Subject: Spray machine for small paint shops

We equip small shops that paint housings and moulded parts. Their people spray by hand in front of a water-curtain booth. Please design a gantry spray machine with two guns and four turning work fixtures, so that one operator loads fresh work while the guns spray. We expect to sell 60 a year. The works cost must stay under €15,000. The shops' own fitters will look after it, so wearing parts must be catalogue items.

Each fixture takes work up to 450 x 450 mm and 200 mm tall, 10 kg with its jig. The guns spray the top from 200 mm away and tilt to reach the sides. They cross the work at a steady 1.2 m/s. The work turns by 90 degrees within 1 s, and sprayed work changes places with fresh work within 4 s. The operator loads at a height between 800 and 1,000 mm.

The work is sprayed in the booth's mouth, partly over its water tank. The tank is 500 mm high and begins 1,050 mm behind the front of your base; nothing may stand on the floor beyond that line. Keep within 2,900 mm wide, 2,300 mm high and 2,400 mm deep, counting everything that moves while it runs. 750 kg is the most that our customers' forklifts can place.

The shops have 220 V, 50 Hz, single phase, for 3 kW, and air at 0.6 to 0.8 MPa. They use water-borne and solvent paints. No vapour may reach the control cabinet; clean air comes from outside by a 125 mm duct. Drips and thinner must run to a closed can.

The customer builds the fence. Its light curtain and the booth's extraction switch each arrive on an 8-pole M12 plug, and the machine must obey both. The electrical equipment has to meet IEC 60204-1.

**Design reasoning**

**Two stations within 2.9 m**

1. *A table that swings half a turn, with two fixtures at each end.* Two shuttles side by side would put four pieces in a row. A 450 mm square needs 636 mm to turn, so four need 2,546 mm, and two 315 mm columns make 3,176 mm. One pair behind the other needs half that row. The spindles stand 880 x 1,010 mm apart, at a radius of 670 mm. The fixtures are 525 mm square, and their corners sweep a radius of 1,041 mm. The columns' nearest corners lie at 1,067 mm, so 26 mm remain. Centred work sweeps 988 mm, but if it slid 79 mm outward it would strike a column. Four pegs on each fixture, 12 mm high, therefore hold the jig by its base, which must be 450 mm square, with 1 mm of play on each side.

2. *An H of folded stainless sheet, 4 mm thick.* Half the table with its work weighs about 60 kg. At 505 mm this gives 300 N m in the spine's middle. Its section has about 2.4 x 10⁶ mm⁴ and 84 mm to the top edge: 300,000 x 84 / (2.4 x 10⁶) = 10.5 MPa. Solid beams would only add mass.

**Reaching over the tank without standing in it**

3. *Arms cantilevered from the front columns.* Rear legs would stiffen them but would stand in the tank. The frame is 90 x 90 x 4 mm tube. The weakest section is the right column at its control opening, with about 2.3 x 10⁶ mm⁴ and 65 mm to the front. Arm, bridge and hardest braking give about 1.3 kN m there, so 37 MPa.

4. *Rear feet on outriggers, 900 mm from the front.* The bridge drive can push with 900 N at about 1.52 m, which makes 1,370 N m. With 680 kg and a centre of gravity estimated at 570 mm, the weight resists with 680 x 9.81 x 0.33 = 2,200 N m. Feet under the cabinet's rear tube, at 735 mm, would give only 1,100 N m, and the machine could tip.

**Turning the table and the work**

5. *A cam indexer with an induction brake motor.* A servo on a slewing ring could stop anywhere, but it needs a dearer drive and must hold its station by control. The cam's dwell locks the table. At 1,370 rpm and 100:1, its 270 degrees of motion take 3.3 s. Some 120 kg at 0.67 m is 54 kg m²; a cam's peak of 5.5 x π / 3.3² = 1.6 rad/s² needs 86 N m. The drive gives 180 N m on average. The table swings forward and back, so cables pass up the hollow post without a slip ring.

6. *One 200 W servo for each pair of fixtures.* Four servos would add cost and nothing that the brief asks for. One belt drives both spindles. Two loaded fixtures have about 1.04 kg m². At 12 N m, 90 degrees take 2 x √(1.57 / 11.5) = 0.74 s. The reducer is sunk 18 mm into the beam, and the motor's cover then passes 12 mm under the fixtures.

**Moving two guns quickly**

7. *One belt module for all three horizontal runs.* A screw of 10 mm lead would have to turn at 7,200 rpm for 1.2 m/s. The modules share end blocks, carriages and one extruded section, of which 60 machines use 267 m a year.

8. *Each gun serves one fixture at a time.* They stand 852 mm apart on a 950 mm bar between the arms. At full speed the nozzles reach 776 mm from the middle, 111 mm past the work. Reversing there from 1.2 m/s needs 1.2² / 0.222 = 6.5 m/s². Carriage, slide, guns and 2 kg of hoses make about 18 kg, so each reversal takes 117 N; the 400 W servo gives 110 N continuously and 330 N at peak. This mass hangs about 0.11 m behind the rail: 18 x 9.81 x 0.11 = 19 N m, or 1.3 kN across the rail's 15 mm width. Its two guide blocks are rated at 11.4 kN each.

9. *One 1 kW servo and a cross shaft for both Y modules.* Driving one side would let the bridge skew over its 1,970 mm span; two servos cost more. Stepping 100 mm in 0.25 s takes 6.4 m/s², or 243 N for about 38 kg; 600 N is there. The 16 mm shaft runs at 600 rpm for 1.5 m/s. On flexible couplings it would whirl near 570 rpm, so its couplings are rigid. At the 900 N peak, the 12 mm pulley shaft carries 21.5 N m. The 9.5 mm left behind its keyseat sees about 128 MPa, so it is C45.

10. *A ball screw with a brake for Z.* A broken belt would drop the guns. About 14 kg needs 137 N; the drive gives 700 N. The stroke is 266 mm. The head hangs below the slide from two M5 screws in a 12 mm plate, and would fall if they failed. A 3 mm stainless strap on each side, screwed to the cheek and to the block above it, backs them up.

11. *A worm drive for tilt.* Bar and guns, 5 kg within 0.1 m of the axis, need 4.9 N m; it gives 7 N m over 270 degrees.

**Paint, vapour and people**

12. *Stainless steel under the spray.* Tray, table sheets and fixtures are 304, because thinner and scraping would soon strip paint. The tray falls 0.5 degrees to a drain and a hose for the can. A collar and V-ring seal the post.

13. *A cabinet under pressure.* A fan draws from the clean duct, and the skin that faces the spray has no opening. At the fan's free flow of 135 m³/h, a purge of 3 minutes would move 6.8 m³ through about 0.95 m³; duct and slots reduce this, so the purge is to be tested.

14. *Two safety relays.* One takes the stop button and the booth's switch; the other takes the light curtain, without which the table cannot turn. Doors, table, bridge, slide and guns each have an earth wire. Grease can insulate the fixtures' bearings, and a static spark could light solvent vapour, so a spring-loaded carbon brush in the beam's cover presses on the end of each spindle.

15. *Cables and hoses.* Those of the gantry climb the right column; one cable chain leads to the bridge, a second to the carriage on it. A free bow takes up the Z stroke. Paint enters under the right arm and never passes the cabinet.

**Making 60 a year**

- Frame: sawn tube and laser-cut plate, welded and painted; the module pads are set from one jig.
- Skins, tray and table: laser and brake, with no dedicated tools. Bends keep an inside radius near the sheet's thickness.
- Module and Z sections: extruded 6063, sawn and drilled in jigs.
- Blocks, carriages and head: milled 6061, some of them anodised black.
- Pulley shafts and idler axles: turned C45, ground to their bearings' size.
- Pulley caps, carriage caps and end stops: milled acetal.
- Bought: indexer, servos, reducers, guides, belts, bearings, earthing brushes, ball screw, guns, chains, controls and feet.

**Assembly and service**

1. Weld and paint the frame; fit the feet and doors.
2. Bolt in indexer, post, wired backplate and fan.
3. Lower the tray over the post and add its seal.
4. Build the table on the bench, bolt it on and close the spine.
5. Build the modules; mount the right Y module and the cross shaft, slide the left module on to it, then add the bridge.
6. Square the bridge before clamping the cross shaft.
7. Add saddle, Z slide, head, straps and guns, then chains, hoses and panels.
8. Fit the fixtures, test the stops and home the axes.

Module belts are changed through the profile's slot and tensioned by two screws at the idler. Two front doors open the cabinet.

**Check against the brief**

The model that follows still lacks the two troughs named under Draining, the release button, guns with stainless paint ways, end stops and buffers for full speed, an independent cut-off for the gun bar and whatever explosion protection the zone assessment asks for; all hold up its release.

- Work size: met; 200 mm work passes 175 mm below the arms.
- 10 kg a fixture: met by calculation for the table and its drives, with the work centred; the fixtures' 10 mm rods are to be tested.
- Gun distance: met; upright nozzles stand 179 to 445 mm above the fixtures, and 200 to 400 mm is needed.
- Sides of the work: reached only at a slant, because the bar stays at least 245 mm above the fixtures; coverage to be tested.
- Steady 1.2 m/s: met by calculation; each reversal lies outside the work and takes 117 of the drive's 330 N.
- Quarter turn: met by calculation, 0.74 s. Swap: 3.3 s at full motor speed; whether starting and stopping fit into the other 0.7 s is to be tested.
- Loading height: met, 890 mm.
- Size: met; 2,616 mm over the hoods, 2,048 mm with Z raised, 2,156 mm deep with the table's sweep.
- Tank: met; the feet end at 935 mm, and the table passes 126 mm above it.
- Mass: 680 kg estimated, of 750 kg allowed, and the missing parts will add to it; to be weighed.
- Draining: missed in part. The tray catches what falls on it, but loaded work overhangs its front by about 145 mm and the wet fixture, 75 mm wider, by about 183 mm, and 290 mm of floor lies open between tray and tank. The tray needs a trough under the whole fixture and another up to the tank, both draining to the can. The rear one cannot simply slope into the tray, because the spine also sweeps those 290 mm, only 12 mm above the rim's height; levels, falls, brackets and drains are still to be worked out. The swing carries wet work beyond the front one; whether it sheds drips on the way is to be tested.
- 3 kW: not shown. The motors' ratings add up to 2.7 kW before losses, so the cycle's highest load must be worked out.
- Water-borne paint: open. The guns' bodies are aluminium and their nipples brass; both must be chosen with stainless paint ways.
- Air supply, cabinet pressure, interlocks and IEC 60204-1: to be tested.
- Catalogue wearing parts: met for belts, bearings, guides, seals, earthing brushes and guns.
- €15,000: not costed; parts and labour must be priced before release. The shared spin servos, the single Y servo, the induction motor and the common module serve it.

Weak spots:

- The end buffers suit a creeping axis, not one at full speed. If a limit or drive fails, the bridge's 38 kg at 1.5 m/s bring 43 J; stops and buffers must be resized for that.
- Motors, sensors and the main switch outside the cabinet are not explosion-protected. Solvent paint depends on the booth's extraction and needs a zone assessment. Whatever that puts inside a zone must be bought explosion-protected, flushed with clean air in a sealed cover or moved out, which may break the €15,000.
- The spine passes 12 mm above the tray's rim and can shear a hand; only the fence guards it. The table's stopping time must be measured to set the curtain's distance by ISO 13855. The curtain no longer sees someone who has stepped right through it, so each swing also waits for a release button. This is to come in the box, but isn't in the parts list yet; it is fixed to the fence's outside, out of reach from inside. It resets the guard relay through two poles of the curtain's plug; supply, two outputs and earth take only five of the eight, but the buyer must confirm that two are free.
- With the bar at arm height, sensors alone keep it off the arms. One that fails could let it strike, so an independent cut-off must be added.

design.py (build123d, millimetres) builds the pieces and their assembly, and ends with product, the parts list, where each made piece names the folder of its shop programs. Its other words: bodies: what moves as one, the first standing still; joins: how the copies of a body hold; joints: a tree, each at 0 in the pose drawn; stops: copies that meet at the end of a range; loops: pins that close a linkage; couples: gears, screws, belts and cables; cables: drawn only; order: each copy with the way it comes from, and how far; show: about six seconds of the product at work; carries: the load of its use; yearly: how many are made in a year; spec: the ratings, loads, sizes and flows of such a product; drives: what moves each axis; tools: tool points with their payload. Part 1 of 5:

FILE: design.py
"""Gantry paint sprayer with two guns and an H table that carries four turning fixtures."""

import math
from collections import defaultdict

from build123d import *


# Frame: x to the right, y to the rear from the cabinet's front, z up from the floor
WIDTH, HEIGHT = 2520, 1355
DEPTH = 760
COLUMN_W = 315
ARM_REACH = 1700
TUBE, TUBE_R = 90, 6
TUBE_WALL = 4
SILL_Z, DECK_Z = 100, 595  # underside and top of the base
OUTER, INNER = WIDTH / 2, WIDTH / 2 - COLUMN_W
SILL_TOP, RAIL_Z = SILL_Z + TUBE, DECK_Z - TUBE
BAY, BAY_H = DEPTH - 2 * TUBE, RAIL_Z - SILL_TOP
COLUMN_X, COLUMN_H = OUTER - COLUMN_W / 2, HEIGHT - SILL_TOP
JOIST_X = (-660, -200, 200, 660)
REAR_POST_X = (TUBE / 2 - OUTER, -560, 560, OUTER - TUBE / 2)
FOOT_PLATE_L, FOOT_PLATE_T = 210, 16
FOOT_X, FOOT_Y, FOOT_D, FOOT_TOP = 1215, 26, 70, 140
OUTRIGGER_L, REAR_FOOT_Y = 320, 900  # the rear feet stand behind the cabinet, against the bridge's braking
OUTRIGGER_Y = REAR_FOOT_Y + FOOT_Y - OUTRIGGER_L / 2
SKIN, CHANNEL_R = 1.5, 2
DOOR_W, DOOR_H, DOOR_T, DOOR_GAP = 699, 255, 15, 2
DOOR_Z = SILL_TOP + BAY_H / 2
HINGE_X, HINGE_PITCH, HINGE_D, HINGE_L = DOOR_W + DOOR_GAP, 146, 10, 58
LATCH_X, LATCH_W, LATCH_H, LATCH_PIVOT = 58, 24, 80, 20
MULLION_W, MULLION_T, DOOR_LIP = 40, 3, 13
MULLION_Y = DOOR_T + SKIN
HOOD_Z, HOOD_OUT, HOOD_FACE, HOOD_SLOPE = 1188, 48, 42, 30
HOOD_W, HOOD_SCREW_Z, HOOD_SCREW_PITCH = 76, 1270, 44
REAR_SCREWS = [(x, z) for x in range(-1150, 1151, 460) for z in (SILL_TOP - 25, RAIL_Z + 25)]
REAR_SLOT = (7, 4.8)  # ISO 273 coarse across; the screw's head covers it
FAN_Y, FAN_W, FAN_T, FAN_PITCH = 230, 120, 25, 105  # clean air is ducted in at the left and leaves at the right
DUCT_SPIGOT_D, DUCT_SPIGOT_L, REAR_EARTH_AT = 125, 45, (-980, 300)

# Tray
TRAY_HALF, TRAY_FRONT, RIM_Z, APRON_H = INNER - 2, 12, 614, 72
TRAY_FALL, TRAY_HEEL = 0.5, DEPTH - TUBE_R  # degrees down to the rear, and where the floor lies on the rear rail
TRAY_RIM = RIM_Z - SKIN - DECK_Z
RIB_X, RIB_T, RIB_DROP = (-600, -200, 200, 600), 3, 25
COLLAR_D, COLLAR_H, PIPE_WALL = 154, 21, 2
SEAL_SEAT_D, SEAL_SEAT_BORE, POST_SEAL_H = 160, 141, 8
OUTLET_W, OUTLET_END, DRAIN_Y, DRAIN_D, DRAIN_L = 70, 810, 785, 25, 40
HOSE_D, HOSE_L, HOSE_LAP = 32, 250, 30  # it reaches into a closed waste can
SPLASH_X, SPLASH_Z, SPLASH_SLOPE, SPLASH_LIP = 905, 603, 15, 33
SPLASH_L, SPLASH_Y = 640, 413
SPLASH_SCREWS = (-240, 0, 240)

# Controls, measured across from the middle of the right column
SCREEN_W, SCREEN_H, SCREEN_Z, SCREEN_GLASS = 207, 157, 1242, (154, 114)
SCREEN_LAMP = (90, 30)
SCREEN_PANE, PANE_ROOM = (164, 124), 1.5
SCREEN_CUT = (192, 142)  # panel cut-out of a 5.7 inch terminal
PANEL_W, PANEL_H, PANEL_T, PANEL_Z = 288, 464, 3, 887
PANEL_SCREWS = [(x, z) for x in (-135, 135) for z in (-220, 0, 220)]
BUTTONS = [(x, 165) for x in (-43, 2, 47)]
DIAL_PITCH, DIAL_ROWS = 90, (83, 2, -79)
REGULATORS = [(k * DIAL_PITCH, DIAL_ROWS[0]) for k in (-1, 0, 1)] + [(-DIAL_PITCH, DIAL_ROWS[1])]
GAUGES = [(k * DIAL_PITCH, DIAL_ROWS[1]) for k in (0, 1)] + [(k * DIAL_PITCH, DIAL_ROWS[2]) for k in (-1, 0, 1)]
GAUGE_D, GAUGE_CASE, GAUGE_PCD = 59, 41, 52
VALVES, VALVE_PITCH = [(-85, 715), (85, 715)], 35
MANIFOLD_AT, FILTER_AT, AIR_PITCH = (85, 1080), (95, 1130), 56
MANIFOLD_T, MANIFOLD_PORTS = 31, [(x, z) for z in (22, 8) for x in (-14, 0, 14)]
FILTER_DROP, AIR_HOLE_Z, VENT_Z = 28, FILTER_AT[1] + 60, HOOD_Z + 30
HARNESS_IN_Z, HARNESS_OUT_Z = 400, 1308
WINDOWS, WINDOW_R = {"Lower": (200, 90, HARNESS_IN_Z), "Upper": (116, 68, HARNESS_OUT_Z)}, 15  # in the column's back
GROMMET_HOLE, GROMMET_BORE, VENT_D = 20, 15, 22
SWITCH_AT, SWITCH_BOX, SWITCH_LUGS, GLAND_OUT = (115, 890), (80, 110, 80), (56, 122), 45  # on the column's back
SOCKETS, BULKHEAD_D = [(50, 760), (50, 800)], 16  # for the guard and the booth
UNIONS, ARM_FLOOR_Z = [(COLUMN_X - 6, y) for y in (300, 350)], HARNESS_OUT_Z - 18  # paint comes in under the right arm, in front of the guns' reach

# Electrical backplate, x and height above the joists
BACKPLATE_Y, BACKPLATE_W, BACKPLATE_H, BACKPLATE_T = 300, 1400, 300, 4
BACKPLATE_SCREWS = (22, 48)
DRIVE_X, DRIVE_Z, DRIVE_PITCH = [-600 + 75 * k for k in range(6)], 160, 160
INVERTER_X, SUPPLY_X, BOARD_X, EARTH_AT = -150, 475, 610, (-80, 50)
EARTH_BAR_AT, EARTH_BAR_PITCH, EARTH_WAYS = (20, EARTH_AT[1]), 124, range(-50, 51, 10)
DIN_X, DIN_L, DIN_SCREWS = 150, 500, (-235, 0, 235)
BREAKER_X, CONTACTOR_X, STOP_RELAY_X, GUARD_RELAY_X, FUSE_X, PLC_X, TERMINALS_X = -75, (-25, 25), 75, 100, 125, 225, 350
DIN_PLACES = [("Breaker", BREAKER_X), *(("Contactor", x) for x in CONTACTOR_X), ("Safety relay", STOP_RELAY_X), ("Safety relay", GUARD_RELAY_X),
              ("Control fuse", FUSE_X), ("PLC", PLC_X), ("Terminal row", TERMINALS_X)]
DUCT_Z, DUCT_L, DUCT_SLOT_PITCH, DUCT_SCREWS = 275, 1300, 25, (-600, 0, 600)
DUCT_FLOOR_SLOT, DUCT_FLOOR_PITCH = (10, 4.5), 50  # the row of mounting slots that the duct is sold with
BOARD_TERMINALS, BOARD_INPUT = (-30, -10, 10, 30), 15  # supply, brake and two valves below; the PLC's signals above
BOARD_L, BOARD_W, BOARD_T, BOARD_HOLES, STANDOFF = 100, 80, 1.6, (90, 70), 10

# Table
TABLE_Y, SPINDLE_X, SPINDLE_Y = 585, 440, 505
SPINE_W, SPINE_Z = 190, 626  # it sweeps 12 above the tray's rim, so the table turns only while the guard relay is closed
SPINE_CAP_H, SPINE_CAP_LEG, SPINE_CAP_SCREW = 45, 32, 18
SPINE_DRAIN_D, SPINE_DRAIN_Y = 12, 150  # over the tray at every angle
BEAM_L, BEAM_W, BEAM_H, BEAM_TOP = 1190, 160, 72, 745
TABLE_T, BEAM_LIP = 4, 24
SPINE_HALF, SPINE_MID = SPINDLE_Y + BEAM_W / 2, SPINDLE_Y - BEAM_W / 2
SPINE_H = BEAM_TOP - BEAM_H - SPINE_Z
LID_SCREWS, LID_SCREW_DROP = (-300, -100, 100, 300), 24
LID_LAP = 20
UNDER_X, UNDER_L, UNDER_SCREWS = 345, 490, (440, 127)
SPIN_MOTOR, SPIN_IDLER = (-538, 28), (530, 28)
PINION_TEETH, SPINDLE_TEETH = 32, 60
SNUB_D, SNUBS = 45, [(-366, -29), (366, -29)]  # they wrap the belt 70 degrees round each spindle pulley
COVER_W, COVER_H = 90, 123
COVER_SCREWS, COVER_SCREW_Z = (-27, 27), 14  # above the spindle housing's flange
SEAT_D, SEAT_H, SEAT_SINK, SEAT_FLOOR, SEAT_CORNER = 70, 20, 18, 6, -33
SEAT_SCREWS, CABLE_HOLE = [(33, -33), (37, 20), (-37, 20)], 15
LOW_PLUG_OUT, LOW_PLUG_PITCH, LOW_PLUG_L = 5, 16, 32  # the spin motors' plugs lie flat and point at the flange
GEAR_PILOT, SPIN_GEAR_PCD = 40, 52
HOUSING_D, HOUSING_H, HOUSING_FLANGE_D, HOUSING_FLANGE_T = 58, 29, 92, 9
HOUSING_SINK, HOUSING_PCD = 21, 76
SPINDLE_D, SPINDLE_NOSE, SPINDLE_COLLAR_Z = 25, 20, 21
SPIN_PULLEY_L, SPIN_BELT_Z, SPIN_SENSOR_Z, IDLER_SPACER_L = 30, -41, -56, 25
BRUSH_REACH = BEAM_H + SKIN - HOUSING_SINK - SPIN_PULLEY_L - 4  # from the beam cover's underside to the spindle's end
SPACER_D, SPACER_BORE = 30, 10.5
FLAG_R, FLAG_TURN, SPIN_SENSOR_R, SENSOR_TAB_R = 36, 20, 42, 60  # a screw head under the pulley marks a spindle's zero
FIXTURE, FIXTURE_Z, WIRE = 525, 885, 10
DISC_D, HUB_D, HUB_H = 105, 35, 47
HUB_Z = FIXTURE_Z - WIRE / 2 - HUB_H - BEAM_TOP
SHORT_SPOKE = (FIXTURE - DISC_D) / 2 - WIRE
LONG_SPOKE = round((FIXTURE / 2 - WIRE) * math.sqrt(2) - DISC_D / 2, 1)  # to the corner
SPOKE_LAND = 2
JIG, PEG_H = 450, 12  # the pegs hold each jig by its square base
PEG_R = (JIG + WIRE) / 2 + 1
FIXTURE_TURN = {"front": (-4, -8), "rear": (1, -1)}
DRIVE_PLATE_T, INDEXER_H, CAM_OFFSET, CAM_Z = 16, 214, 110, 100
WORM_Y, WORM_RISE, INDEX_MOTOR_X = -160, 63, -205
INDEXER_BOLTS = [(x, y) for x in (-170, 80) for y in (-90, 90)]
INDEXER_W, INDEXER_TOP, INDEX_FLAG, BARREL_L = 210, INDEXER_H - 14, 90, 40  # the flag's angle lies between two of the post's bolts
INDEX_SENSORS = (0, 180, -30, 210)  # both stations, and an overtravel limit beyond each
ANGLE_R, ANGLE_T, ANGLE_SCREWS = 82, 3, [(97, -8), (97, 8)]  # the angles that hold the index sensors
POST_Z = SILL_TOP + DRIVE_PLATE_T + INDEXER_H
POST_D, POST_WALL, POST_FLANGE_D, POST_FLANGE_T, POST_PCD, POST_BORE = 70, 8, 136, 16, 110, 40
POST_L = SPINE_Z - POST_Z - 2 * POST_FLANGE_T
FLAG_REACH, FLAG_LEVEL = POST_FLANGE_D / 2 + 6, INDEXER_H - INDEXER_TOP + POST_FLANGE_T / 2
HUB_PLATE_T, POST_SPIGOT = 8, 56

# Belt modules: x along the module, z up from its underside
MODULE_W, MODULE_H, END_L = 60, 64, 72
Y_PROFILE, X_PROFILE = 1290, 1876
Y_RAIL, X_RAIL, RAIL_PITCH = 1180, 1720, 60
RAIL_SEAT, BLOCK_TOP, BLOCK_X, BLOCK_HOLES = 21, 49, 31, 26
AXLE_Z, DRIVE_AXLE, IDLER_AXLE = 32, 38, 32
BELT_PITCH, BELT_W, BELT_T, MODULE_TEETH = 5, 15, 1.7, 30  # HTD 5M
PULLEY_W, POCKET_W, BEARING_SEAT, SHAFT_D, SHAFT_END = 20, 25, 18, 12, 61
SHOULDER_D, IDLER_AXLE_L = 23, 49
END_PLATE_T, TIE_Y, TIE_Z = 10, 19.5, 8
SIDE_HOLES = (48, 28)
HOLD_DOWN, HOLD_DOWN_Y = (28, 44), 15.5
CAP_L, CAP_W, CAP_H, CAP_R, CAP_SCREW = 88, 58, 15, 3, (36, 21)
CARRIAGE_L, CARRIAGE_W, CARRIAGE_Z, CARRIAGE_TOP, WIPER_T = 120, 64, 66, 96, 6
NECK_W, CLAMP_T, GUIDE_SCREW_Z = 38, 6.3, 74.5
GRIP_X, GRIP_L, GRIP_T = 83, 30, 5
CARRIAGE_MID = (CARRIAGE_Z + CARRIAGE_TOP) / 2
TOP_HOLES, FLANK_HOLES, WIPER_HOLES = (84, 48), (56, 16), (48, 17)
STRIKER_L, STRIKER_Z, DOG_SCREWS = 124, 45, [(x, 50) for x in (-48, -27, 27, 48)]
STRIKER_T, STRIKER_WEB, SKIRT_T = 15, 3, 4
DOG_L, DOG_H, DOG_T, VANE_Z = 112, 24, 10, 34
STOP_L, STOP_T, STOP_Z, STOP_PITCH = 48, 12, 36, 13
BUFFER_D, BUFFER_L, BUFFER_RISE = 10, 15, 13
SENSOR_Z, SENSOR_SCREWS = VANE_Z - 7, (-7, 7)
X_BRAKING, Y_BRAKING = 120, 70  # a limit trips that far ahead, which stops its axis from full speed; beyond it the axis only creeps

# Gantry
Y_MODULE_X, Y_MODULE_Y, Y_MODULE_Z = 985, 857, 1376
PAD_T, SUPPORT_L, SUPPORT_W = 8, 130, 62
BRIDGE_Y, CARRIAGE_X = 1050, 240
Y_TRAVEL = (335, 1235)  # the rear stop keeps the gun bar off the cross shaft at every height and tilt
X_TRAVEL, X_HOME = (-734, 734), 65
FRONT_STOP_X = -821
RISER_T, RISER_W, RISER_IN, RISER_OUT = 16, 110, 100, 40
RISER_Z = Y_MODULE_Z + CARRIAGE_TOP
X_MODULE_Z = RISER_Z + RISER_T
CROSS_SHAFT_D, COUPLING_D, COUPLING_L = 16, 33, 38
COUPLING_AT = SHAFT_END + 1
PINCH_X, PINCH_Z = -11.5, 10  # a coupling's clamp screws
CROSS_SHAFT_L = 2 * (Y_MODULE_X - COUPLING_AT - 1)
LANTERN_W, LANTERN_L, Y_GEAR_L, SPIN_GEAR_L = 80, 68, 70, 67
LANTERN_FLOOR, LANTERN_SPIGOT_L, LANTERN_BORE = 6, 3, 20
CASE_W, CASE_T, CASE_FLOOR, CASE_END, LID_T = 64, 34, 12, 31, 2
CASE_CENTRES = 90.4  # a 300 mm 3M belt on 24 and 54 teeth
CASE_BELT_Y = MODULE_W / 2 + CASE_FLOOR + 10
OUTER_KEY = CASE_BELT_Y - 1
CASE_SCREWS = [(-26, -25), (26, -25), (-12, 114), (12, 114)]
SADDLE_W, SADDLE_T, SADDLE_TOP = 106, 12, 1696
# Servo flanges by frame size: pilot, bolt circle, hole, shaft
SERVO = {40: (30, 46, 4.5, 8), 60: (50, 70, 5.5, 14), 80: (70, 90, 6.6, 19)}
MOTORS = {"Y": (80, 125), "X": (60, 98), "Z": (60, 120), "Tilt": (40, 80), "Spin": (60, 70)}  # frame size and length
X_ROTOR_D = 35  # 0.67 kg cm2, a 28th of its load

# Cable chains
LINK_PITCH, LINK_H, LINK_W, LINK_PIN, CHAIN_END_L = 52, 48, 58, 22, 64
CHAIN_BOLTS = [(50, -17), (50, 17)]
X_CHAIN_BENDS = [0] * 7 + [30] * 6 + [0] * 10
Y_CHAIN_BENDS = [0] * 7 + [45] * 4 + [0] * 4
X_CHAIN_Y, X_CHAIN_START = BRIDGE_Y - 81, 19
Y_CHAIN_X, Y_CHAIN_START = 1118, 928
TROUGH_W, TROUGH_H = 68, 22
X_TROUGH, Y_TROUGH = (-941, 965), (850, 1470)
TROUGH_ARMS, TROUGH_ARM_W, TROUGH_ARM_T = (-750, 0, 750), 85, 4
BEARER_Y = (930, 1400)
BRACKET_T, MAST_T, BRACKET_W = 2, 4, 53
Y_BRACKET_SCREWS = [(-7, -47), (11, -47)]
WRAP_D, WRAP_FROM, WRAP_L = 36, 95, 860
JUNCTION_X = 853
BRIDGE_EARTH, SLIDE_EARTH_Z = (JUNCTION_X - 50, -TIE_Y, 0), 1600

# Z slide: x from its middle, y from its back, z from the floor
Z_W, Z_DEEP, Z_FRONT = 82, 70, 82
Z_BACK = BRIDGE_Y + CARRIAGE_W / 2 + SADDLE_T + Z_FRONT
Z_LOW, Z_HIGH = 1364, 1736
Z_BASE, Z_RAIL_X, Z_RAIL_L, Z_RAIL_PITCH, Z_BLOCK_TOP, Z_BLOCK_HOLES = 8, 19, 360, 40, 24, 25
Z_TIES = [(s * x, y) for s in (-1, 1) for x, y in ((36, -51), (10, -4))]
SCREW_Y, SCREW_LEAD, NUT_D, NUT_PCD, Z_COUPLING_DROP = -46, 10, 28, 38, 28
Z_CARRIAGE_Z, Z_CARRIAGE_L, Z_CARRIAGE_W = 1535, 70, 118  # behind the bridge
EAR_T, EAR_HOLES = 24, [(x, z) for x in (-50, 50) for z in (-4, 28)]
Z_BUFFER_L, Z_BUFFERS = 18, [(-35, -63), (35, -63)]
Z_SENSORS = [(32, 1398), (-32, 1677), (32, 1702)]  # the limits see a guide block 3 before the buffers; the middle one, while the gun bar is below the arms
Z_TOP_T, Z_CAP_T, Z_STOOL_H, Z_STOOL_W, Z_FOOT_T = 18, 13, 43, 60, 25
Z_STOOL_SCREWS, Z_STOOL_SINK = (46, 20), 25
BALL_THREAD = Z_HIGH + 2 - Z_LOW
Z_MOTOR_Z = Z_HIGH + Z_TOP_T + Z_CAP_T + Z_STOOL_H
Z_COVER_W, Z_COVER_SCREWS = 57, [(x, z) for x in (-12, 12) for z in (Z_LOW - 6, Z_HIGH + 10)]
# Rubber-lined P-clips, DIN 3016: bundle, band width, band with liner, both legs, screw, from the screw to the bundle
P_CLIPS = {"Harness": (25, 15, 2.8, 2.2, 6, 23.7), "Head": (16, 12, 2.3, 1.8, 5, 17.2)}
CLIP_POST_Z, HEAD_CLIP_AT = 1723, (Z_W / 2, -35, 1352)
# Hexagon standoff that carries the harness clip behind the Z sensors
CLIP_POST_M = 6  # both threads, major diameter
CLIP_POST_PITCH = 1  # thread pitch
CLIP_POST_L = 60  # length of the hexagon, the height that it gives
CLIP_POST_STUD = 10  # stud length
CLIP_POST_AF = 10  # width across flats
CLIP_POST_DEPTH = 12  # female thread depth
Z_RANGE = (Z_CARRIAGE_Z + Z_CARRIAGE_L / 2 + Z_BUFFER_L - Z_HIGH, Z_CARRIAGE_Z - Z_CARRIAGE_L / 2 - Z_BUFFER_L - Z_LOW)

# Head and gun bar, in the Z slide's frame
SOLE_Z, SOLE_T, FACE_T, CHEEK_T = 1238, 10, 12, 8
HEAD_LOW, HEAD_HIGH = SOLE_Z + SOLE_T, Z_LOW - Z_FOOT_T
FACE_Y, CHEEK_X = FACE_T / 2 - Z_DEEP, (Z_W - CHEEK_T) / 2
SOLE_SCREWS, FACE_SCREWS = (-28, 0, 28), (-23, 23)
CHEEK_SCREWS_Y, CHEEK_SCREWS_Z = (-40, -12), (1275, 1315)
STRAP_T, STRAP_HOLES = 3, [(-62, 1345), (-50, 1295)]  # into the foot block, and into the cheek
BAR_Z, BAR_X, ROD_D, GUN_ROD_L, SECOND_ROD_L = 1283, -65, 12, 950, 625
BAR_Y, ROD_SPACING, ROD_DROOP = 66, 75, 38
TILT_W, TILT_CENTRES, TILT_COLLAR, TILT_COLLAR_D = 48, 25, 42, 24
TILT_NECK, TILT_HOLES = 45, (36, 36)
# Spring pin ISO 8752 through the worm wheel and the gun rod
SPRING_PIN_D = 4  # nominal diameter: that of the drilled hole
SPRING_PIN_L = 24  # length
SPRING_PIN_WALL = 0.8  # wall thickness
SPRING_PIN_CHAMFER = 0.75  # length of the tapered ends
SPRING_PIN_SLOT = 0.48  # slot width, fitted
CLAMP_PITCH, ROD_CLAMP_T, ROD_CLAMP_W = 535, 16, 26
GUN_PITCH, GUN_OFFSET, GUN_LEAN, GUN_TIP = 852, 20, 15, 66

# Metric screws: pitch, clearance hole, counterbore, cap head, button head, hexagon key, nut across flats, nut height
METRIC = {3: (0.5, 3.4, 6.5, 5.5, 5.7, 2.5, 5.5, 2.4), 4: (0.7, 4.5, 7.5, 7, 7.6, 3, 7, 3.2), 5: (0.8, 5.5, 9.5, 8.5, 9.5, 4, 8, 4.7),
          6: (1, 6.6, 10.5, 10, 10.5, 5, 10, 5.2), 8: (1.25, 9, 14, 13, 14, 6, 13, 6.8), 10: (1.5, 11, 17, 16, 17.5, 8, 16, 8.4), 16: (2, 17.5)}
# Ball bearings: bore, outside, width, outside of the inner ring
BEARINGS = {6000: (10, 26, 8, 15.1), 6001: (12, 28, 8, 17.1), 6005: (25, 47, 12, 32)}
# DIN 471 circlips: thickness, groove diameter, groove width, outside
CIRCLIPS = {12: (1, 11.5, 1.1, 15.6), 25: (1.2, 23.9, 1.3, 30)}
BORE_CLIP_T, BORE_GROOVE_D, BORE_GROOVE_W, BORE_CLIP_INSIDE = 1.2, 29.4, 1.3, 23.6  # DIN 472 for a bore of 28
LEAD_IN, PRESS = 0.5, 0.01
EDGE_BREAK = 0.3  # all laser-cut edges are deburred and brushed to this by hand, in the flat; they are drawn square

X, Y, Z = Vector(1, 0, 0), Vector(0, 1, 0), Vector(0, 0, 1)
ORIGIN, CUT, SIDES = (0, 0, 0), Mode.SUBTRACT, (-1, 1)


# ---------------------------------------------------------------- features


def facing(at, way):
    return Plane(at, z_dir=way).location


def aim(at, x_dir, y_dir):
    return Plane(at, x_dir, x_dir.cross(y_dir)).location


def grid(a, b, u=0, v=0):
    """The four corners of an a by b pattern about (u, v)."""
    return [(u + i * a / 2, v + j * b / 2) for i in SIDES for j in SIDES]


def polar(r, angle):
    return r * math.cos(math.radians(angle)), r * math.sin(math.radians(angle))


def circle(d, count, start=45, u=0, v=0):
    return [(u + a, v + b) for a, b in (polar(d / 2, start + 360 * k / count) for k in range(count))]


def row(length, pitch):
    """The holes of a guide rail, about its middle."""
    count = int((length - 12) // pitch) + 1
    return [(k - (count - 1) / 2) * pitch for k in range(count)]


def at_x(x, points):
    return [(x, y, z) for y, z in points]


def at_y(y, points):
    return [(x, y, z) for x, z in points]


def at_z(z, points):
    return [(x, y, z) for x, y in points]


def block(x, y, z, mode=Mode.ADD):
    """A box. Each size is a pair (from, to), or one length about zero."""
    spans = [sorted(s) if isinstance(s, tuple) else (-s / 2, s / 2) for s in (x, y, z)]
    with Locations(tuple(low for low, _ in spans)):
        Box(*(high - low for low, high in spans), align=Align.MIN, mode=mode)


def boss(points, way, d, length, mode=Mode.ADD):
    with Locations(*[facing(p, way) for p in points]):
        Cylinder(d / 2, length, align=(Align.CENTER, Align.CENTER, Align.MIN), mode=mode)


def drill(points, way, d, depth):
    boss(points, way, d, depth, CUT)


def seat(at, way, d, depth):
    """A bore for a bearing or a pilot, with its lead-in."""
    drill([at], way, d, depth)
    with Locations(facing(at, way)):
        Cone(d / 2 + LEAD_IN, d / 2, LEAD_IN, align=(Align.CENTER, Align.CENTER, Align.MIN), mode=CUT)


def tap(points, way, m, depth):
    """Blind tapped holes; the core hole goes three pitches deeper."""
    pitch = METRIC[m][0]
    drill(points, way, round(m - pitch, 1), depth + 3 * pitch)
    drill(points, way, m, depth)


def clear(points, way, m, depth, sink=0):
    """Clearance holes, counterbored by sink."""
    drill(points, way, METRIC[m][1], depth)
    if sink:
        drill(points, way, METRIC[m][2], sink)


def slots(plane, points, length, width, depth):
    """Screw slots along a plane's x, cut to both sides of it."""
    with BuildSketch(plane) as outline:
        with Locations(*points):
            SlotOverall(length, width)
    extrude(outline.sketch, depth, both=True, mode=CUT)


def pad(plane, length, width, radius, height, mode=Mode.ADD):
    """A rounded rectangle, or a slot where the radius is half the width, extruded from a plane."""
    with BuildSketch(plane) as outline:
        if 2 * radius >= width:
            SlotOverall(length, width)
        else:
            RectangleRounded(length, width, radius)
    extrude(outline.sketch, height, dir=plane.z_dir, mode=mode)


def prism(plane, corners, length, mode=Mode.ADD):
    """A polygon extruded to both sides of a plane."""
    with BuildSketch(plane) as outline:
        Polygon(*corners, align=None)
    extrude(outline.sketch, length / 2, both=True, mode=mode)


def turned(*corners, mode=Mode.ADD):
    """A half section of (diameter, z) corners, revolved about z."""
    with BuildSketch(Plane.XZ) as section:
        Polygon(*[(d / 2, z) for d, z in corners], align=None)
    revolve(section.sketch, Axis.Z, mode=mode)


def ring(outside, bore, z0, z1, mode=Mode.ADD):
    turned((bore, z0), (outside, z0), (outside, z1), (bore, z1), mode=mode)


def shaft(d, z0, z1):
    turned((0, z0), (d - 2 * LEAD_IN, z0), (d, z0 + LEAD_IN), (d, z1 - LEAD_IN), (d - 2 * LEAD_IN, z1), (0, z1))


def circlip_groove(d, z, way):
    ring(d + 1, CIRCLIPS[d][1], z, z + way * CIRCLIPS[d][2], CUT)


def keyseat(d, z, length, width, depth):
    """A DIN 6885 keyseat on the +x side of a shaft."""
    pad(Plane((d / 2 - depth, 0, z), Z, X), length, width, width / 2, depth + 1, CUT)


def hexagon(z, flats, height, mode=Mode.ADD):
    with BuildSketch(Plane.XY.offset(z)) as outline:
        RegularPolygon(flats / 2, 6, major_radius=False)
    extrude(outline.sketch, height, mode=mode)


def flange(at, out, toward, width, leg, t, angle=90, r=None):
    """A bend, of inside radius t unless given, and its straight leg. It leaves the sheet along out; at is the middle of its inside edge."""
    r = r or t
    start, half, end = (Vector(*polar(1, a - 90)) for a in (0, angle / 2, angle))
    centre, run = Vector(0, r), Vector(*polar(leg, angle))
    with BuildSketch(Plane(at, out, out.cross(toward))) as section:
        with BuildLine():
            for radius in (r, r + t):
                ThreePointArc(centre + start * radius, centre + half * radius, centre + end * radius)
            Line(centre + start * r, centre + start * (r + t))
            Polyline(centre + end * r, centre + end * r + run, centre + end * (r + t) + run, centre + end * (r + t))
        make_face()
    extrude(section.sketch, width / 2, both=True)


def channel(length, width, height, t, r):
    """Sheet on z = 0 with both edges along x folded up."""
    block(length, width - 2 * (r + t), (0, t))
    for s in SIDES:
        flange((0, s * (width / 2 - r - t), t), Y * s, Z, length, height - r - t, t, r=r)


def pan(length, width, height, t, r):
    """Sheet on z = 0 with all four edges folded up."""
    floor_l, floor_w = length - 2 * (r + t), width - 2 * (r + t)
    block(floor_l, floor_w, (0, t))
    for s in SIDES:
        flange((0, s * floor_w / 2, t), Y * s, Z, floor_l - t, height - r - t, t, r=r)
        flange((s * floor_l / 2, 0, t), X * s, Z, floor_w - t, height - r - t, t, r=r)
        block(length - 2 * t - 0.6, (s * (width / 2 - t), s * width / 2), (r + t, height))
        block((s * (length / 2 - t), s * length / 2), width - 2 * t - 0.6, (r + t, height))


def frame_tube(length, mitres=()):
    """Square tube along x. The ends listed are mitred, with the long side at -y."""
    end = Plane.YZ.offset(-length / 2)
    pad(end, TUBE, TUBE, TUBE_R, length)
    pad(end, TUBE - 2 * TUBE_WALL, TUBE - 2 * TUBE_WALL, TUBE_R - TUBE_WALL, length, CUT)
    for s in mitres:
        tip = length / 2 + 1
        prism(Plane.XY, [(s * tip, -TUBE / 2 - 1), (s * tip, TUBE / 2 + 1), (s * (tip - TUBE - 2), TUBE / 2 + 1)], TUBE + 2, CUT)


def wrap(plane, wheels, grow, height, mode=Mode.ADD):
    """What a taut band encloses round wheels (x, y, radius) that are listed anticlockwise. One on its back has a negative radius."""
    pairs = list(zip(wheels, wheels[1:] + wheels[:1]))
    leave = [math.degrees(math.atan2(b[1] - a[1], b[0] - a[0]) - math.acos((a[2] - b[2]) / math.dist(a[:2], b[:2]))) for a, b in pairs]

    def rim(wheel, angle):
        return Vector(*wheel[:2]) + Vector(*polar(wheel[2] + grow, angle))

    with BuildSketch(plane) as outline:
        with BuildLine():
            for k, (a, b) in enumerate(pairs):
                turn = (leave[k] - leave[k - 1]) % math.copysign(360, a[2])
                ThreePointArc(rim(a, leave[k - 1]), rim(a, leave[k - 1] + turn / 2), rim(a, leave[k]))
                Line(rim(a, leave[k]), rim(b, leave[k]))
        make_face()
    extrude(outline.sketch, height, dir=plane.z_dir, mode=mode)


def chain_places(start, bends):
    """The place of each link from the fixed end on, and last that of the moving end's pivot."""
    places = []
    for bend in bends:
        places.append(start * Rot(0, -bend, 0))
        start = places[-1] * Pos(LINK_PITCH, 0, 0)
    return places


X_LINKS = chain_places(aim((X_CHAIN_START, X_CHAIN_Y, X_MODULE_Z + SKIN + LINK_H / 2), -X, -Y), X_CHAIN_BENDS)
Y_LINKS = chain_places(aim((Y_CHAIN_X, Y_CHAIN_START, HEIGHT + PAD_T + SKIN + LINK_H / 2), Y, -X), Y_CHAIN_BENDS)


# ---------------------------------------------------------------- frame and skins


def make_sill():
    with BuildPart() as p:
        frame_tube(WIDTH, SIDES)
        clear([(s * FOOT_X, FOOT_Y - TUBE / 2, -TUBE / 2) for s in SIDES], Z, 16, TUBE_WALL)
    return p.part


def make_rear_sill():
    with BuildPart() as p:
        frame_tube(WIDTH, SIDES)
        drill([(x, -TUBE / 2, z - SILL_Z - TUBE / 2) for x, z in REAR_SCREWS if z < SILL_TOP], Y, 4, TUBE_WALL)
    return p.part


def make_side_sill():
    with BuildPart() as p:
        frame_tube(DEPTH, SIDES)
    return p.part


def make_joist():
    with BuildPart() as p:
        frame_tube(BAY)
        drill([(BACKPLATE_Y - y - DEPTH / 2, 0, TUBE / 2) for y in BACKPLATE_SCREWS], -Z, 4, TUBE_WALL)
    return p.part


def make_rear_post():
    with BuildPart() as p:
        frame_tube(BAY_H)
    return p.part


def make_front_rail():
    with BuildPart() as p:
        frame_tube(2 * INNER)
    return p.part


def make_rear_rail():
    with BuildPart() as p:
        frame_tube(WIDTH, SIDES)
        drill([(x, -TUBE / 2, z - RAIL_Z - TUBE / 2) for x, z in REAR_SCREWS if z > RAIL_Z], Y, 4, TUBE_WALL)
    return p.part


def make_side_rail():
    with BuildPart() as p:
        frame_tube(DEPTH - TUBE, [1])
        drill([(SPLASH_Y + y - (DEPTH + TUBE) / 2, -TUBE / 2, 0) for y in SPLASH_SCREWS], Y, 4, TUBE_WALL)
    return p.part


def make_inner_post():
    with BuildPart() as p:
        frame_tube(COLUMN_H, [1])
    return p.part


def make_outer_post():
    middle = SILL_TOP + COLUMN_H / 2
    with BuildPart() as p:
        frame_tube(COLUMN_H, [1])
        drill([(VENT_Z - middle, -TUBE / 2, 0)], Y, VENT_D, TUBE_WALL)  # the cabinet breathes out through post and hood
        drill([(HARNESS_IN_Z - middle, 10, TUBE / 2)], -Z, VENT_D, TUBE_WALL)
        drill([(HOOD_SCREW_Z - middle, -TUBE / 2, s * HOOD_SCREW_PITCH / 2) for s in SIDES], Y, 4, TUBE_WALL)
    return p.part


def make_end_tube():
    with BuildPart() as p:
        frame_tube(COLUMN_W, SIDES)
    return p.part


def make_arm_tube():
    with BuildPart() as p:
        frame_tube(ARM_REACH - TUBE, [1])
    return p.part


def make_control_column():
    t, top = TUBE_WALL, HEIGHT - TUBE_WALL
    with BuildPart() as p:
        block(COLUMN_W - 4 * t, (0, t), (SILL_TOP, top))
        for s in SIDES:
            flange((s * (COLUMN_W / 2 - 2 * t), t, (SILL_TOP + top) / 2), X * s, Y, top - SILL_TOP, TUBE - 3 * t, t)
        pad(Plane((0, 0, SCREEN_Z), X, Y), *SCREEN_CUT, 2, t, CUT)
        pad(Plane((0, 0, PANEL_Z), X, Y), PANEL_W - 36, PANEL_H - 44, 6, t, CUT)
        drill([(x, 0, PANEL_Z + z) for x, z in PANEL_SCREWS], Y, 4, t)
        drill([(COLUMN_W / 2, TUBE / 2, VENT_Z)], -X, VENT_D, t)
        drill([(COLUMN_W / 2, (TUBE + s * HOOD_SCREW_PITCH) / 2, HOOD_SCREW_Z) for s in SIDES], -X, 4, t)
    return p.part


def make_column_back():
    with BuildPart() as p:
        block(COLUMN_W, (0, TUBE_WALL), (SILL_TOP, HEIGHT - TUBE_WALL))
        for length, width, z in WINDOWS.values():
            pad(Plane((0, 0, z), X, Y), length, width, WINDOW_R, TUBE_WALL, CUT)
        drill([(x + s * VALVE_PITCH / 2, 0, z) for x, z in VALVES for s in SIDES], Y, 3, TUBE_WALL)
        drill([(x + s * AIR_PITCH / 2, 0, z) for x, z in (MANIFOLD_AT, FILTER_AT) for s in SIDES], Y, 4, TUBE_WALL)
        drill(at_y(0, [(FILTER_AT[0], AIR_HOLE_Z), SWITCH_AT]), Y, GROMMET_HOLE, TUBE_WALL)
        drill(at_y(0, grid(*SWITCH_LUGS, *SWITCH_AT)), Y, 4, TUBE_WALL)
        drill(at_y(0, SOCKETS), Y, BULKHEAD_D + 0.2, TUBE_WALL)
    return p.part


def make_column_cap():
    with BuildPart() as p:
        pad(Plane.XY, COLUMN_W, TUBE, 2, TUBE_WALL)
    return p.part


def make_foot_plate():
    with BuildPart() as p:
        pad(Plane.XY, FOOT_PLATE_L, TUBE, 3, FOOT_PLATE_T)
        drill([(FOOT_X - OUTER + FOOT_PLATE_L / 2, FOOT_Y - TUBE / 2, 0)], Z, 16, FOOT_PLATE_T)
    return p.part


def make_outrigger():
    with BuildPart() as p:
        pad(Plane.XY, TUBE, OUTRIGGER_L, 10, FOOT_PLATE_T)
        drill([(0, REAR_FOOT_Y - OUTRIGGER_Y, 0)], Z, 16, FOOT_PLATE_T)
    return p.part


def support_holes():
    return [(SUPPORT_L / 2 - END_L - 4 - x, s * HOLD_DOWN_Y) for x in HOLD_DOWN for s in SIDES]


def make_module_pad():
    with BuildPart() as p:
        pad(Plane.XY, SUPPORT_L, SUPPORT_W, 3, PAD_T)
        drill(at_z(0, support_holes()), Z, 5, PAD_T)
    return p.part


def make_trough_bearer():
    with BuildPart() as p:
        block(COLUMN_W - 2 * TUBE, PAD_T, (PAD_T - 25, PAD_T))
    return p.part


def make_arm_floor():  # the cables lie on it between the right arm's tubes
    with BuildPart() as p:
        block(COLUMN_W - 2 * TUBE, ARM_REACH - 2 * TUBE - 40, (0, SKIN))
        drill([(x - COLUMN_X, y - ARM_REACH / 2, 0) for x, y in UNIONS], Z, BULKHEAD_D + 0.2, SKIN)
    return p.part


def make_drive_plate():
    with BuildPart() as p:
        pad(Plane.XY, 450, 250, 6, DRIVE_PLATE_T)
        drill(at_z(0, INDEXER_BOLTS), Z, 10, DRIVE_PLATE_T)
        drill([ORIGIN], Z, 80, DRIVE_PLATE_T)
    return p.part


def make_floor_sheet():
    with BuildPart() as p:
        pad(Plane.XY, WIDTH - TUBE - 40, BAY - 2, 2, SKIN)
        for s in SIDES:
            pad(Plane((s * FOOT_X, OUTRIGGER_Y - DEPTH / 2, 0)), TUBE + 4, OUTRIGGER_L + 4, 10, SKIN, CUT)
    return p.part


def make_side_skin():
    with BuildPart() as p:
        block(BAY, BAY_H, (0, SKIN))
        with BuildSketch():
            with Locations((FAN_Y - DEPTH / 2, 0)):
                with GridLocations(1, 11, 1, 9):
                    SlotOverall(84, 7)
        extrude(amount=SKIN, mode=CUT)
        clear(at_z(0, grid(FAN_PITCH, FAN_PITCH, FAN_Y - DEPTH / 2)), Z, 4, SKIN)
    return p.part


def make_deck_sheet():
    with BuildPart() as p:
        block(COLUMN_W - TUBE, BAY, (0, SKIN))
    return p.part


def make_column_infill():
    with BuildPart() as p:
        block(COLUMN_W - 2 * TUBE, COLUMN_H - TUBE, (0, SKIN))
    return p.part


def make_front_panel():
    with BuildPart() as p:
        channel(2 * (INNER - DOOR_GAP), BAY_H, 25, SKIN, CHANNEL_R)
        pad(Plane.XY, 2 * DOOR_W + 3 * DOOR_GAP, DOOR_H + 2 * DOOR_GAP, 1, SKIN, CUT)
    return p.part


def make_mullion():  # the left door closes on it, and the latch catches behind it
    with BuildPart() as p:
        block(MULLION_W, BAY_H - 2 * SKIN, (0, MULLION_T))
    return p.part


def make_left_door():
    with BuildPart() as p:
        pan(DOOR_W, DOOR_H, DOOR_T, SKIN, SKIN)
        block((DOOR_W / 2 - SKIN, DOOR_W / 2), DOOR_H, (DOOR_T - SKIN, DOOR_T), CUT)
        flange((DOOR_W / 2, 0, DOOR_T - SKIN), Z, X, DOOR_H - 2 * SKIN - 0.6, DOOR_LIP, SKIN)  # the right door closes on this lip, so one key locks both
    return p.part


def make_right_door():
    with BuildPart() as p:
        pan(DOOR_W, DOOR_H, DOOR_T, SKIN, SKIN)
        pad(Plane((LATCH_X - (DOOR_W + DOOR_GAP) / 2, 0, 0)), LATCH_W - 3.6, LATCH_H - 5.6, 0.5, SKIN, CUT)
    return p.part


def make_rear_skin():  # it faces the spray and has no opening
    with BuildPart() as p:
        pad(Plane((0, 0, DOOR_Z), X, Y), WIDTH - TUBE, BAY_H + 80, 4, SKIN)
        slots(Plane.XZ, REAR_SCREWS, *REAR_SLOT, SKIN)
    return p.part


def make_hood():
    t, turn = SKIN, 90 - HOOD_SLOPE
    roof, under = Vector(-math.cos(math.radians(HOOD_SLOPE)), 0, math.sin(math.radians(HOOD_SLOPE))), Vector(-math.sin(math.radians(HOOD_SLOPE)), 0, -math.cos(math.radians(HOOD_SLOPE)))
    eave = Vector(HOOD_OUT - 2 * t, 0, HOOD_FACE) - under * 2 * t
    run = (eave.X - t * (2 + under.X)) / -roof.X
    with BuildPart() as p:
        block((HOOD_OUT - t, HOOD_OUT), HOOD_W - 4 * t, (0, HOOD_FACE))
        for s in SIDES:
            flange((HOOD_OUT - t, s * (HOOD_W / 2 - 2 * t), (HOOD_FACE - 1) / 2), Y * s, -X, HOOD_FACE - 1, HOOD_OUT - 2 * t, t)
            gable = HOOD_OUT - 4 * t
            prism(Plane.XZ.offset(s * (t - HOOD_W) / 2), [(0, 1), (gable, 1), (gable, HOOD_FACE + 3), (0, HOOD_FACE + 3 + gable * math.tan(math.radians(HOOD_SLOPE)))], t)
        flange((HOOD_OUT - t, 0, HOOD_FACE), Z, -X, HOOD_W - 5 * t, run, t, turn)
        flange(eave + roof * run, roof, -under, HOOD_W - 5 * t, 17, t, turn)
        clear([(0, s * HOOD_SCREW_PITCH / 2, HOOD_SCREW_Z - HOOD_Z) for s in SIDES], X, 4, t)
    return p.part


def tray_rise(y):
    """How far the tray's floor stands above the rails."""
    return (TRAY_HEEL - y) * math.tan(math.radians(TRAY_FALL))


def make_tray():
    """The floor with its front and rear rim. A tongue runs out through the rear rim to the drain, outside the cabinet."""
    t, r, half = SKIN, CHANNEL_R, TRAY_HALF - SKIN
    with BuildPart() as p:
        block(2 * half, (TRAY_FRONT + r + t, DEPTH - r - t), (0, t))
        flange((0, TRAY_FRONT + r + t, t), -Y, Z, 2 * half, round(TRAY_RIM - tray_rise(TRAY_FRONT)) - r - t, t, r=r)
        for s in SIDES:
            flange((s * (half + OUTLET_W / 2) / 2, DEPTH - r - t, t), Y, Z, half - OUTLET_W / 2, TRAY_RIM - r - t, t, r=r)
        pad(Plane((0, DEPTH, 0)), OUTLET_W - 2 * t, 2 * (OUTLET_END - t - DEPTH), r, t)
        drill([(0, TABLE_Y, 0)], Z, COLLAR_D + 0.1, t)
        drill([(0, DRAIN_Y, 0)], Z, DRAIN_D - 2 * PIPE_WALL, t)
    return p.part


def make_tray_end():  # welded tight across each end of the tray
    with BuildPart() as p:
        block((TRAY_FRONT, DEPTH), (0, TRAY_RIM), SKIN)
    return p.part


def make_tray_rib():  # it gives the floor its fall and drops between the rails
    nose, front, rear = TRAY_FRONT + 8, TUBE + 1, DEPTH - TUBE - 1
    with BuildPart() as p:
        prism(Plane.XY, [(nose, 0), (front, 0), (front, -RIB_DROP), (rear, -RIB_DROP), (rear, tray_rise(rear)), (nose, tray_rise(nose))], RIB_T)
    return p.part


def make_outlet_wall():  # welded tight round the tray's tongue
    with BuildPart() as p:
        channel(TRAY_RIM, OUTLET_W, OUTLET_END - DEPTH + CHANNEL_R + SKIN, SKIN, CHANNEL_R)
    return p.part


def make_tray_apron():
    with BuildPart() as p:
        block(2 * TRAY_HALF, (-SKIN, 0), (-APRON_H, -2 * SKIN))
        flange((0, 0, -2 * SKIN), Z, Y, 2 * TRAY_HALF, TRAY_FRONT, SKIN)
    return p.part


def make_tray_collar():
    with BuildPart() as p:
        ring(COLLAR_D, COLLAR_D - 2 * PIPE_WALL, 0, COLLAR_H)
    return p.part


def make_seal_seat():  # the post's V-ring runs on it
    with BuildPart() as p:
        ring(SEAL_SEAT_D, SEAL_SEAT_BORE, 0, PIPE_WALL)
    return p.part


def make_drain():
    with BuildPart() as p:
        ring(DRAIN_D, DRAIN_D - 2 * PIPE_WALL, 0, DRAIN_L)
    return p.part


def make_splash_plate():
    """It lies along x from its lower edge; the leg at the far end hangs plumb outside the frame."""
    t, slope = SKIN, math.radians(SPLASH_SLOPE)
    run = (OUTER - t - SPLASH_X - t * math.sin(slope)) / math.cos(slope)
    screw_z = RAIL_Z + TUBE / 2
    with BuildPart() as p:
        block((0, run), SPLASH_L - 4 * t, (0, t))
        for s in SIDES:
            flange((run / 2 - t, s * (SPLASH_L / 2 - 2 * t), t), Y * s, Z, run - 2 * t, SPLASH_LIP - 2 * t, t)
        flange((run, 0, 0), X, -Z, SPLASH_L - 8 * t, round(SPLASH_Z + run * math.sin(slope) - screw_z) + 12, t, 90 + SPLASH_SLOPE)
        clear([Vector(OUTER - 1 - SPLASH_X, y, screw_z - SPLASH_Z).rotate(Axis.Y, SPLASH_SLOPE) for y in SPLASH_SCREWS], X.rotate(Axis.Y, SPLASH_SLOPE), 4, t + 2)
    return p.part


def make_control_plate():
    with BuildPart() as p:
        pad(Plane.XY, PANEL_W, PANEL_H, 3, PANEL_T)
        clear(at_z(0, PANEL_SCREWS), Z, 4, PANEL_T)
        drill(at_z(0, BUTTONS), Z, 22.3, PANEL_T)  # IEC 60947-5-1, 22 mm
        drill(at_z(0, REGULATORS), Z, 30.5, PANEL_T)
        drill(at_z(0, GAUGES), Z, GAUGE_CASE + 1, PANEL_T)
        drill([(*hole, 0) for at in GAUGES for hole in circle(GAUGE_PCD, 3, 90, *at)], Z, 3, PANEL_T)
    return p.part


def earth_bar_holes(u=0, v=0):
    return [(u + s * EARTH_BAR_PITCH / 2, v) for s in SIDES]


def make_backplate():
    t = BACKPLATE_T
    with BuildPart() as p:
        block(BACKPLATE_W, (0, t), (2 * t, BACKPLATE_H))
        flange((0, 0, 2 * t), -Z, -Y, BACKPLATE_W, 57, t)
        flange((0, t, BACKPLATE_H), Z, Y, BACKPLATE_W, 16, t)
        clear([(x, -y, 0) for x in JOIST_X for y in BACKPLATE_SCREWS], Z, 4, t)
        units = [(x, DRIVE_Z + s * DRIVE_PITCH / 2) for x in (*DRIVE_X, INVERTER_X, SUPPLY_X) for s in SIDES]
        drill(at_y(0, units + [(DIN_X + x, DRIVE_Z) for x in DIN_SCREWS] + [(x, DUCT_Z) for x in DUCT_SCREWS] + [EARTH_AT]), Y, 4, t)
        drill(at_y(0, earth_bar_holes(*EARTH_BAR_AT)), Y, 4, t)
        drill(at_y(0, grid(*BOARD_HOLES, BOARD_X, DRIVE_Z)), Y, 3, t)
    return p.part

def make_relay_board():
    with BuildPart() as p:
        block(BOARD_L, BOARD_W, (0, BOARD_T))
        drill(at_z(0, grid(*BOARD_HOLES)), Z, 3.2, BOARD_T)
    return p.part


# ---------------------------------------------------------------- table


def post_flange(hole):
    """A disc with a spigot on top, which centres it in the turret or the spine."""
    d, t, spigot = POST_FLANGE_D, POST_FLANGE_T, POST_SPIGOT - 0.2
    turned((POST_BORE, 0), (d - 2, 0), (d, 1), (d, t - 1), (d - 2, t), (spigot, t), (spigot, t + 2.5), (spigot - 1, t + 3), (POST_BORE, t + 3))
    drill(at_z(0, circle(POST_PCD, 6, 0)), Z, hole, t)


def make_post_foot():
    with BuildPart() as p:
        post_flange(METRIC[8][1])
        out = Vector(*polar(1, -INDEX_FLAG))
        tap([out * (POST_FLANGE_D / 2 + 1) + Z * POST_FLANGE_T / 2], -out, 6, 15)  # a screw's head here is the index sensors' flag
    return p.part


def make_sensor_angle():
    t = ANGLE_T
    with BuildPart() as p:
        block((ANGLE_R + 2 * t, ANGLE_R + 23), 30, (0, t))
        flange((ANGLE_R + 2 * t, 0, t), -X, Z, 30, FLAG_LEVEL + 4, t)
        clear(at_z(0, ANGLE_SCREWS), Z, 5, t)
        drill([(ANGLE_R, 0, FLAG_LEVEL)], X, 8, t)
    return p.part


def make_post_head():
    with BuildPart() as p:
        post_flange(8)
    return p.part


def make_post_tube():
    with BuildPart() as p:
        ring(POST_D, POST_D - 2 * POST_WALL, 0, POST_L)
    return p.part


def make_spine():
    t, top = TABLE_T, BEAM_TOP - SPINE_Z
    with BuildPart() as p:
        block(SPINE_W - 4 * t, 2 * (SPINE_HALF - 2 * SKIN), (0, t))
        for s in SIDES:
            flange((s * (SPINE_W / 2 - 2 * t), 0, t), X * s, Z, 2 * (SPINE_HALF - 2 * SKIN), SPINE_H - 2 * t, t)
            block((s * (SPINE_W / 2 - t), s * SPINE_W / 2), 2 * SPINE_MID, (SPINE_H, top - SKIN))
        drill([(-SPINE_W / 2, y, top + SKIN - LID_SCREW_DROP) for y in LID_SCREWS], X, 4, SPINE_W)
        drill([(-SPINE_W / 2, s * (SPINE_HALF - SPINE_CAP_SCREW), SPINE_H / 2) for s in SIDES], X, 4, SPINE_W)
        drill([ORIGIN], Z, POST_SPIGOT + 0.2, t)
        drill([(0, s * SPINE_DRAIN_Y, 0) for s in SIDES], Z, SPINE_DRAIN_D, t)
        clear(at_z(0, circle(POST_PCD, 6, 0)), Z, 8, t)
    return p.part


def make_spine_cap():
    with BuildPart() as p:
        channel(SPINE_CAP_H, SPINE_W + 2 * SKIN, SPINE_CAP_LEG, SKIN, SKIN)
        clear([(0, -SPINE_W, SPINE_CAP_SCREW)], Y, 4, 2 * SPINE_W)
    return p.part


def make_hub_plate():  # welded all round, it dams the cables' bore
    with BuildPart() as p:
        pad(Plane.XY, SPINE_W - 30, 260, 10, HUB_PLATE_T)
        drill([ORIGIN], Z, POST_SPIGOT + 10, HUB_PLATE_T)
        clear(at_z(0, circle(POST_PCD, 6, 0)), Z, 8, HUB_PLATE_T)
    return p.part


def make_spine_lid():
    with BuildPart() as p:
        channel(2 * SPINE_MID - 8, SPINE_W + 2 * SKIN, 36, SKIN, SKIN)
        block(2 * (SPINE_MID + LID_LAP), SPINE_W - 2 * SKIN, (0, SKIN))  # it laps on to both beams
        clear([(x, -SPINE_W, LID_SCREW_DROP) for x in LID_SCREWS], Y, 4, 2 * SPINE_W)
    return p.part


def seat_holes(u=0, v=0):
    """Three screws of a motor seat, then its cable hole."""
    return [(u + x, v + y) for x, y in (*SEAT_SCREWS, (SEAT_CORNER, SEAT_CORNER))]


def make_table_beam():
    """A lipped channel that hangs from z = 0; +y is toward the table's middle."""
    t, length = TABLE_T, BEAM_L - 2 * TABLE_T
    with BuildPart() as p:
        block(length, BEAM_W - 4 * t, (-t, 0))
        for s in SIDES:
            flange((0, s * (BEAM_W / 2 - 2 * t), -t), Y * s, -Z, length, BEAM_H - 4 * t, t)
            flange((0, s * (BEAM_W / 2 - t), 2 * t - BEAM_H), -Z, Y * -s, length, BEAM_LIP - 2 * t, t)
            drill([(s * SPINDLE_X, 0, 0)], -Z, HOUSING_D + 0.3, t)
            clear(at_z(0, circle(HOUSING_PCD, 4, u=s * SPINDLE_X)), -Z, 6, t)
        drill([(*hole, -BEAM_H) for s in SIDES for hole in grid(*UNDER_SCREWS, s * UNDER_X)], Z, 4, t)
        drill([(*SPIN_MOTOR, 0)], -Z, SEAT_D + 0.4, t)
        clear(at_z(0, seat_holes(*SPIN_MOTOR)[:3]), -Z, 5, t)
        drill(at_z(0, seat_holes(*SPIN_MOTOR)[3:]), -Z, CABLE_HOLE, t)
        pad(Plane((*SPIN_IDLER, -t)), 20, 10.5, 5.25, t, CUT)  # the idler slides here to tension the belt
    return p.part


def make_sensor_tab():
    with BuildPart() as p:
        block((0, TABLE_T), 24, (SPIN_SENSOR_Z - 12, -TABLE_T))
        drill([(0, 0, SPIN_SENSOR_Z)], X, 8, TABLE_T)
    return p.part


def make_beam_cap():
    with BuildPart() as p:
        pad(Plane.XY, BEAM_W, BEAM_H, 2 * TABLE_T, TABLE_T)
    return p.part


def make_beam_cover():
    with BuildPart() as p:
        pad(Plane.XY, UNDER_L, BEAM_W - 4 * TABLE_T, 3, SKIN)
        clear(at_z(0, grid(*UNDER_SCREWS)), Z, 4, SKIN)
        drill([(SPINDLE_X - UNDER_X, 0, 0)], Z, 8.4, SKIN)  # for the earthing brush
    return p.part


def make_motor_seat():
    side = COVER_W - 2 * SKIN
    with BuildPart() as p:
        pad(Plane((0.2, 0, 0)), side - 0.4, side - 0.4, 4, SEAT_H)
        boss([ORIGIN], -Z, SEAT_D, SEAT_SINK + SEAT_FLOOR)
        drill([(0, 0, SEAT_H)], -Z, 62, SEAT_H + SEAT_SINK)
        drill([(0, 0, -SEAT_SINK)], -Z, GEAR_PILOT, SEAT_FLOOR)
        clear(at_z(-SEAT_SINK, circle(SPIN_GEAR_PCD, 4)), -Z, 5, SEAT_FLOOR)
        drill(at_z(0, seat_holes()[:3]), Z, 5, SEAT_H)
        drill(at_z(0, seat_holes()[3:]), Z, CABLE_HOLE, SEAT_H)
        tap([(side / 2, y, COVER_SCREW_Z) for y in COVER_SCREWS], -X, 4, 8)
    return p.part


def make_motor_cover():
    with BuildPart() as p:
        pad(Plane.XY, COVER_W, COVER_W, 2 * SKIN, COVER_H - SKIN)
        pad(Plane.XY, COVER_W - 2 * SKIN, COVER_W - 2 * SKIN, SKIN, COVER_H, CUT)
        clear([(COVER_W / 2, y, COVER_SCREW_Z) for y in COVER_SCREWS], -X, 4, SKIN)
    return p.part


def make_motor_cover_lid():
    with BuildPart() as p:
        pad(Plane.XY, COVER_W, COVER_W, 2 * SKIN, SKIN)
    return p.part


def make_spindle_housing():
    _, bore, width, _ = BEARINGS[6005]
    low, top, d, flange_d, flange_t = -HOUSING_SINK, HOUSING_H, HOUSING_D, HOUSING_FLANGE_D, HOUSING_FLANGE_T
    with BuildPart() as p:
        turned((bore - 5, low), (d - 1, low), (d, low + 0.5), (d, 0), (flange_d, 0), (flange_d, flange_t - 1), (flange_d - 2, flange_t), (d, flange_t), (d, top - 1), (d - 2, top), (bore - 5, top))
        seat((0, 0, low), Z, bore - PRESS, width)
        seat((0, 0, top), -Z, bore - PRESS, top - SPINDLE_COLLAR_Z + width)
        drill(at_z(0, circle(HOUSING_PCD, 4)), Z, 6, flange_t)
    return p.part


def make_spindle():
    pulley_end = -HOUSING_SINK - SPIN_PULLEY_L
    with BuildPart() as p:
        shaft(SPINDLE_D + PRESS, pulley_end - 4, HUB_Z)  # k6
        shaft(30, SPINDLE_COLLAR_Z, HOUSING_H + 2)  # the seal runs on this collar
        shaft(SPINDLE_NOSE - 0.05, HUB_Z - 1, HUB_Z + HUB_H - 4)
        circlip_groove(SPINDLE_D, pulley_end, -1)
        keyseat(SPINDLE_D, pulley_end + SPIN_PULLEY_L / 2, 20, 8, 4)
        block((SPINDLE_NOSE / 2 - 1.5, SPINDLE_NOSE), SPINDLE_NOSE, (HUB_Z + 10, HUB_Z + 26), CUT)  # flat for the hub's screw
    return p.part


def make_idler_spacer():
    with BuildPart() as p:
        ring(SPACER_D, SPACER_BORE, 0, IDLER_SPACER_L)
    return p.part


def make_snub_post():
    with BuildPart() as p:
        ring(SPACER_D, 10, 0, IDLER_SPACER_L)
    return p.part


def make_fixture_hub():
    with BuildPart() as p:
        turned((0, 0), (HUB_D - 2, 0), (HUB_D, 1), (HUB_D, HUB_H), (0, HUB_H))
        seat(ORIGIN, Z, SPINDLE_NOSE, HUB_H)
        drill([(0, 0, 18)], X, 6, HUB_D)
    return p.part


def make_fixture_disc():
    with BuildPart() as p:
        boss([ORIGIN], Z, DISC_D, WIRE)
    return p.part


def make_fixture_rim():
    with BuildPart() as p:
        boss([(-FIXTURE / 2, 0, 0)], X, WIRE, FIXTURE)
        prism(Plane.XY, [(-FIXTURE / 2 - 1, -WIRE / 2 - 1), (FIXTURE / 2 + 1, -WIRE / 2 - 1), (0, (FIXTURE - WIRE) / 2)], 2 * WIRE, Mode.INTERSECT)
    return p.part


def make_short_spoke():
    with BuildPart() as p:
        boss([ORIGIN], X, WIRE, SHORT_SPOKE)
    return p.part


def make_fixture_peg():
    with BuildPart() as p:
        boss([ORIGIN], Z, WIRE, PEG_H)
    return p.part
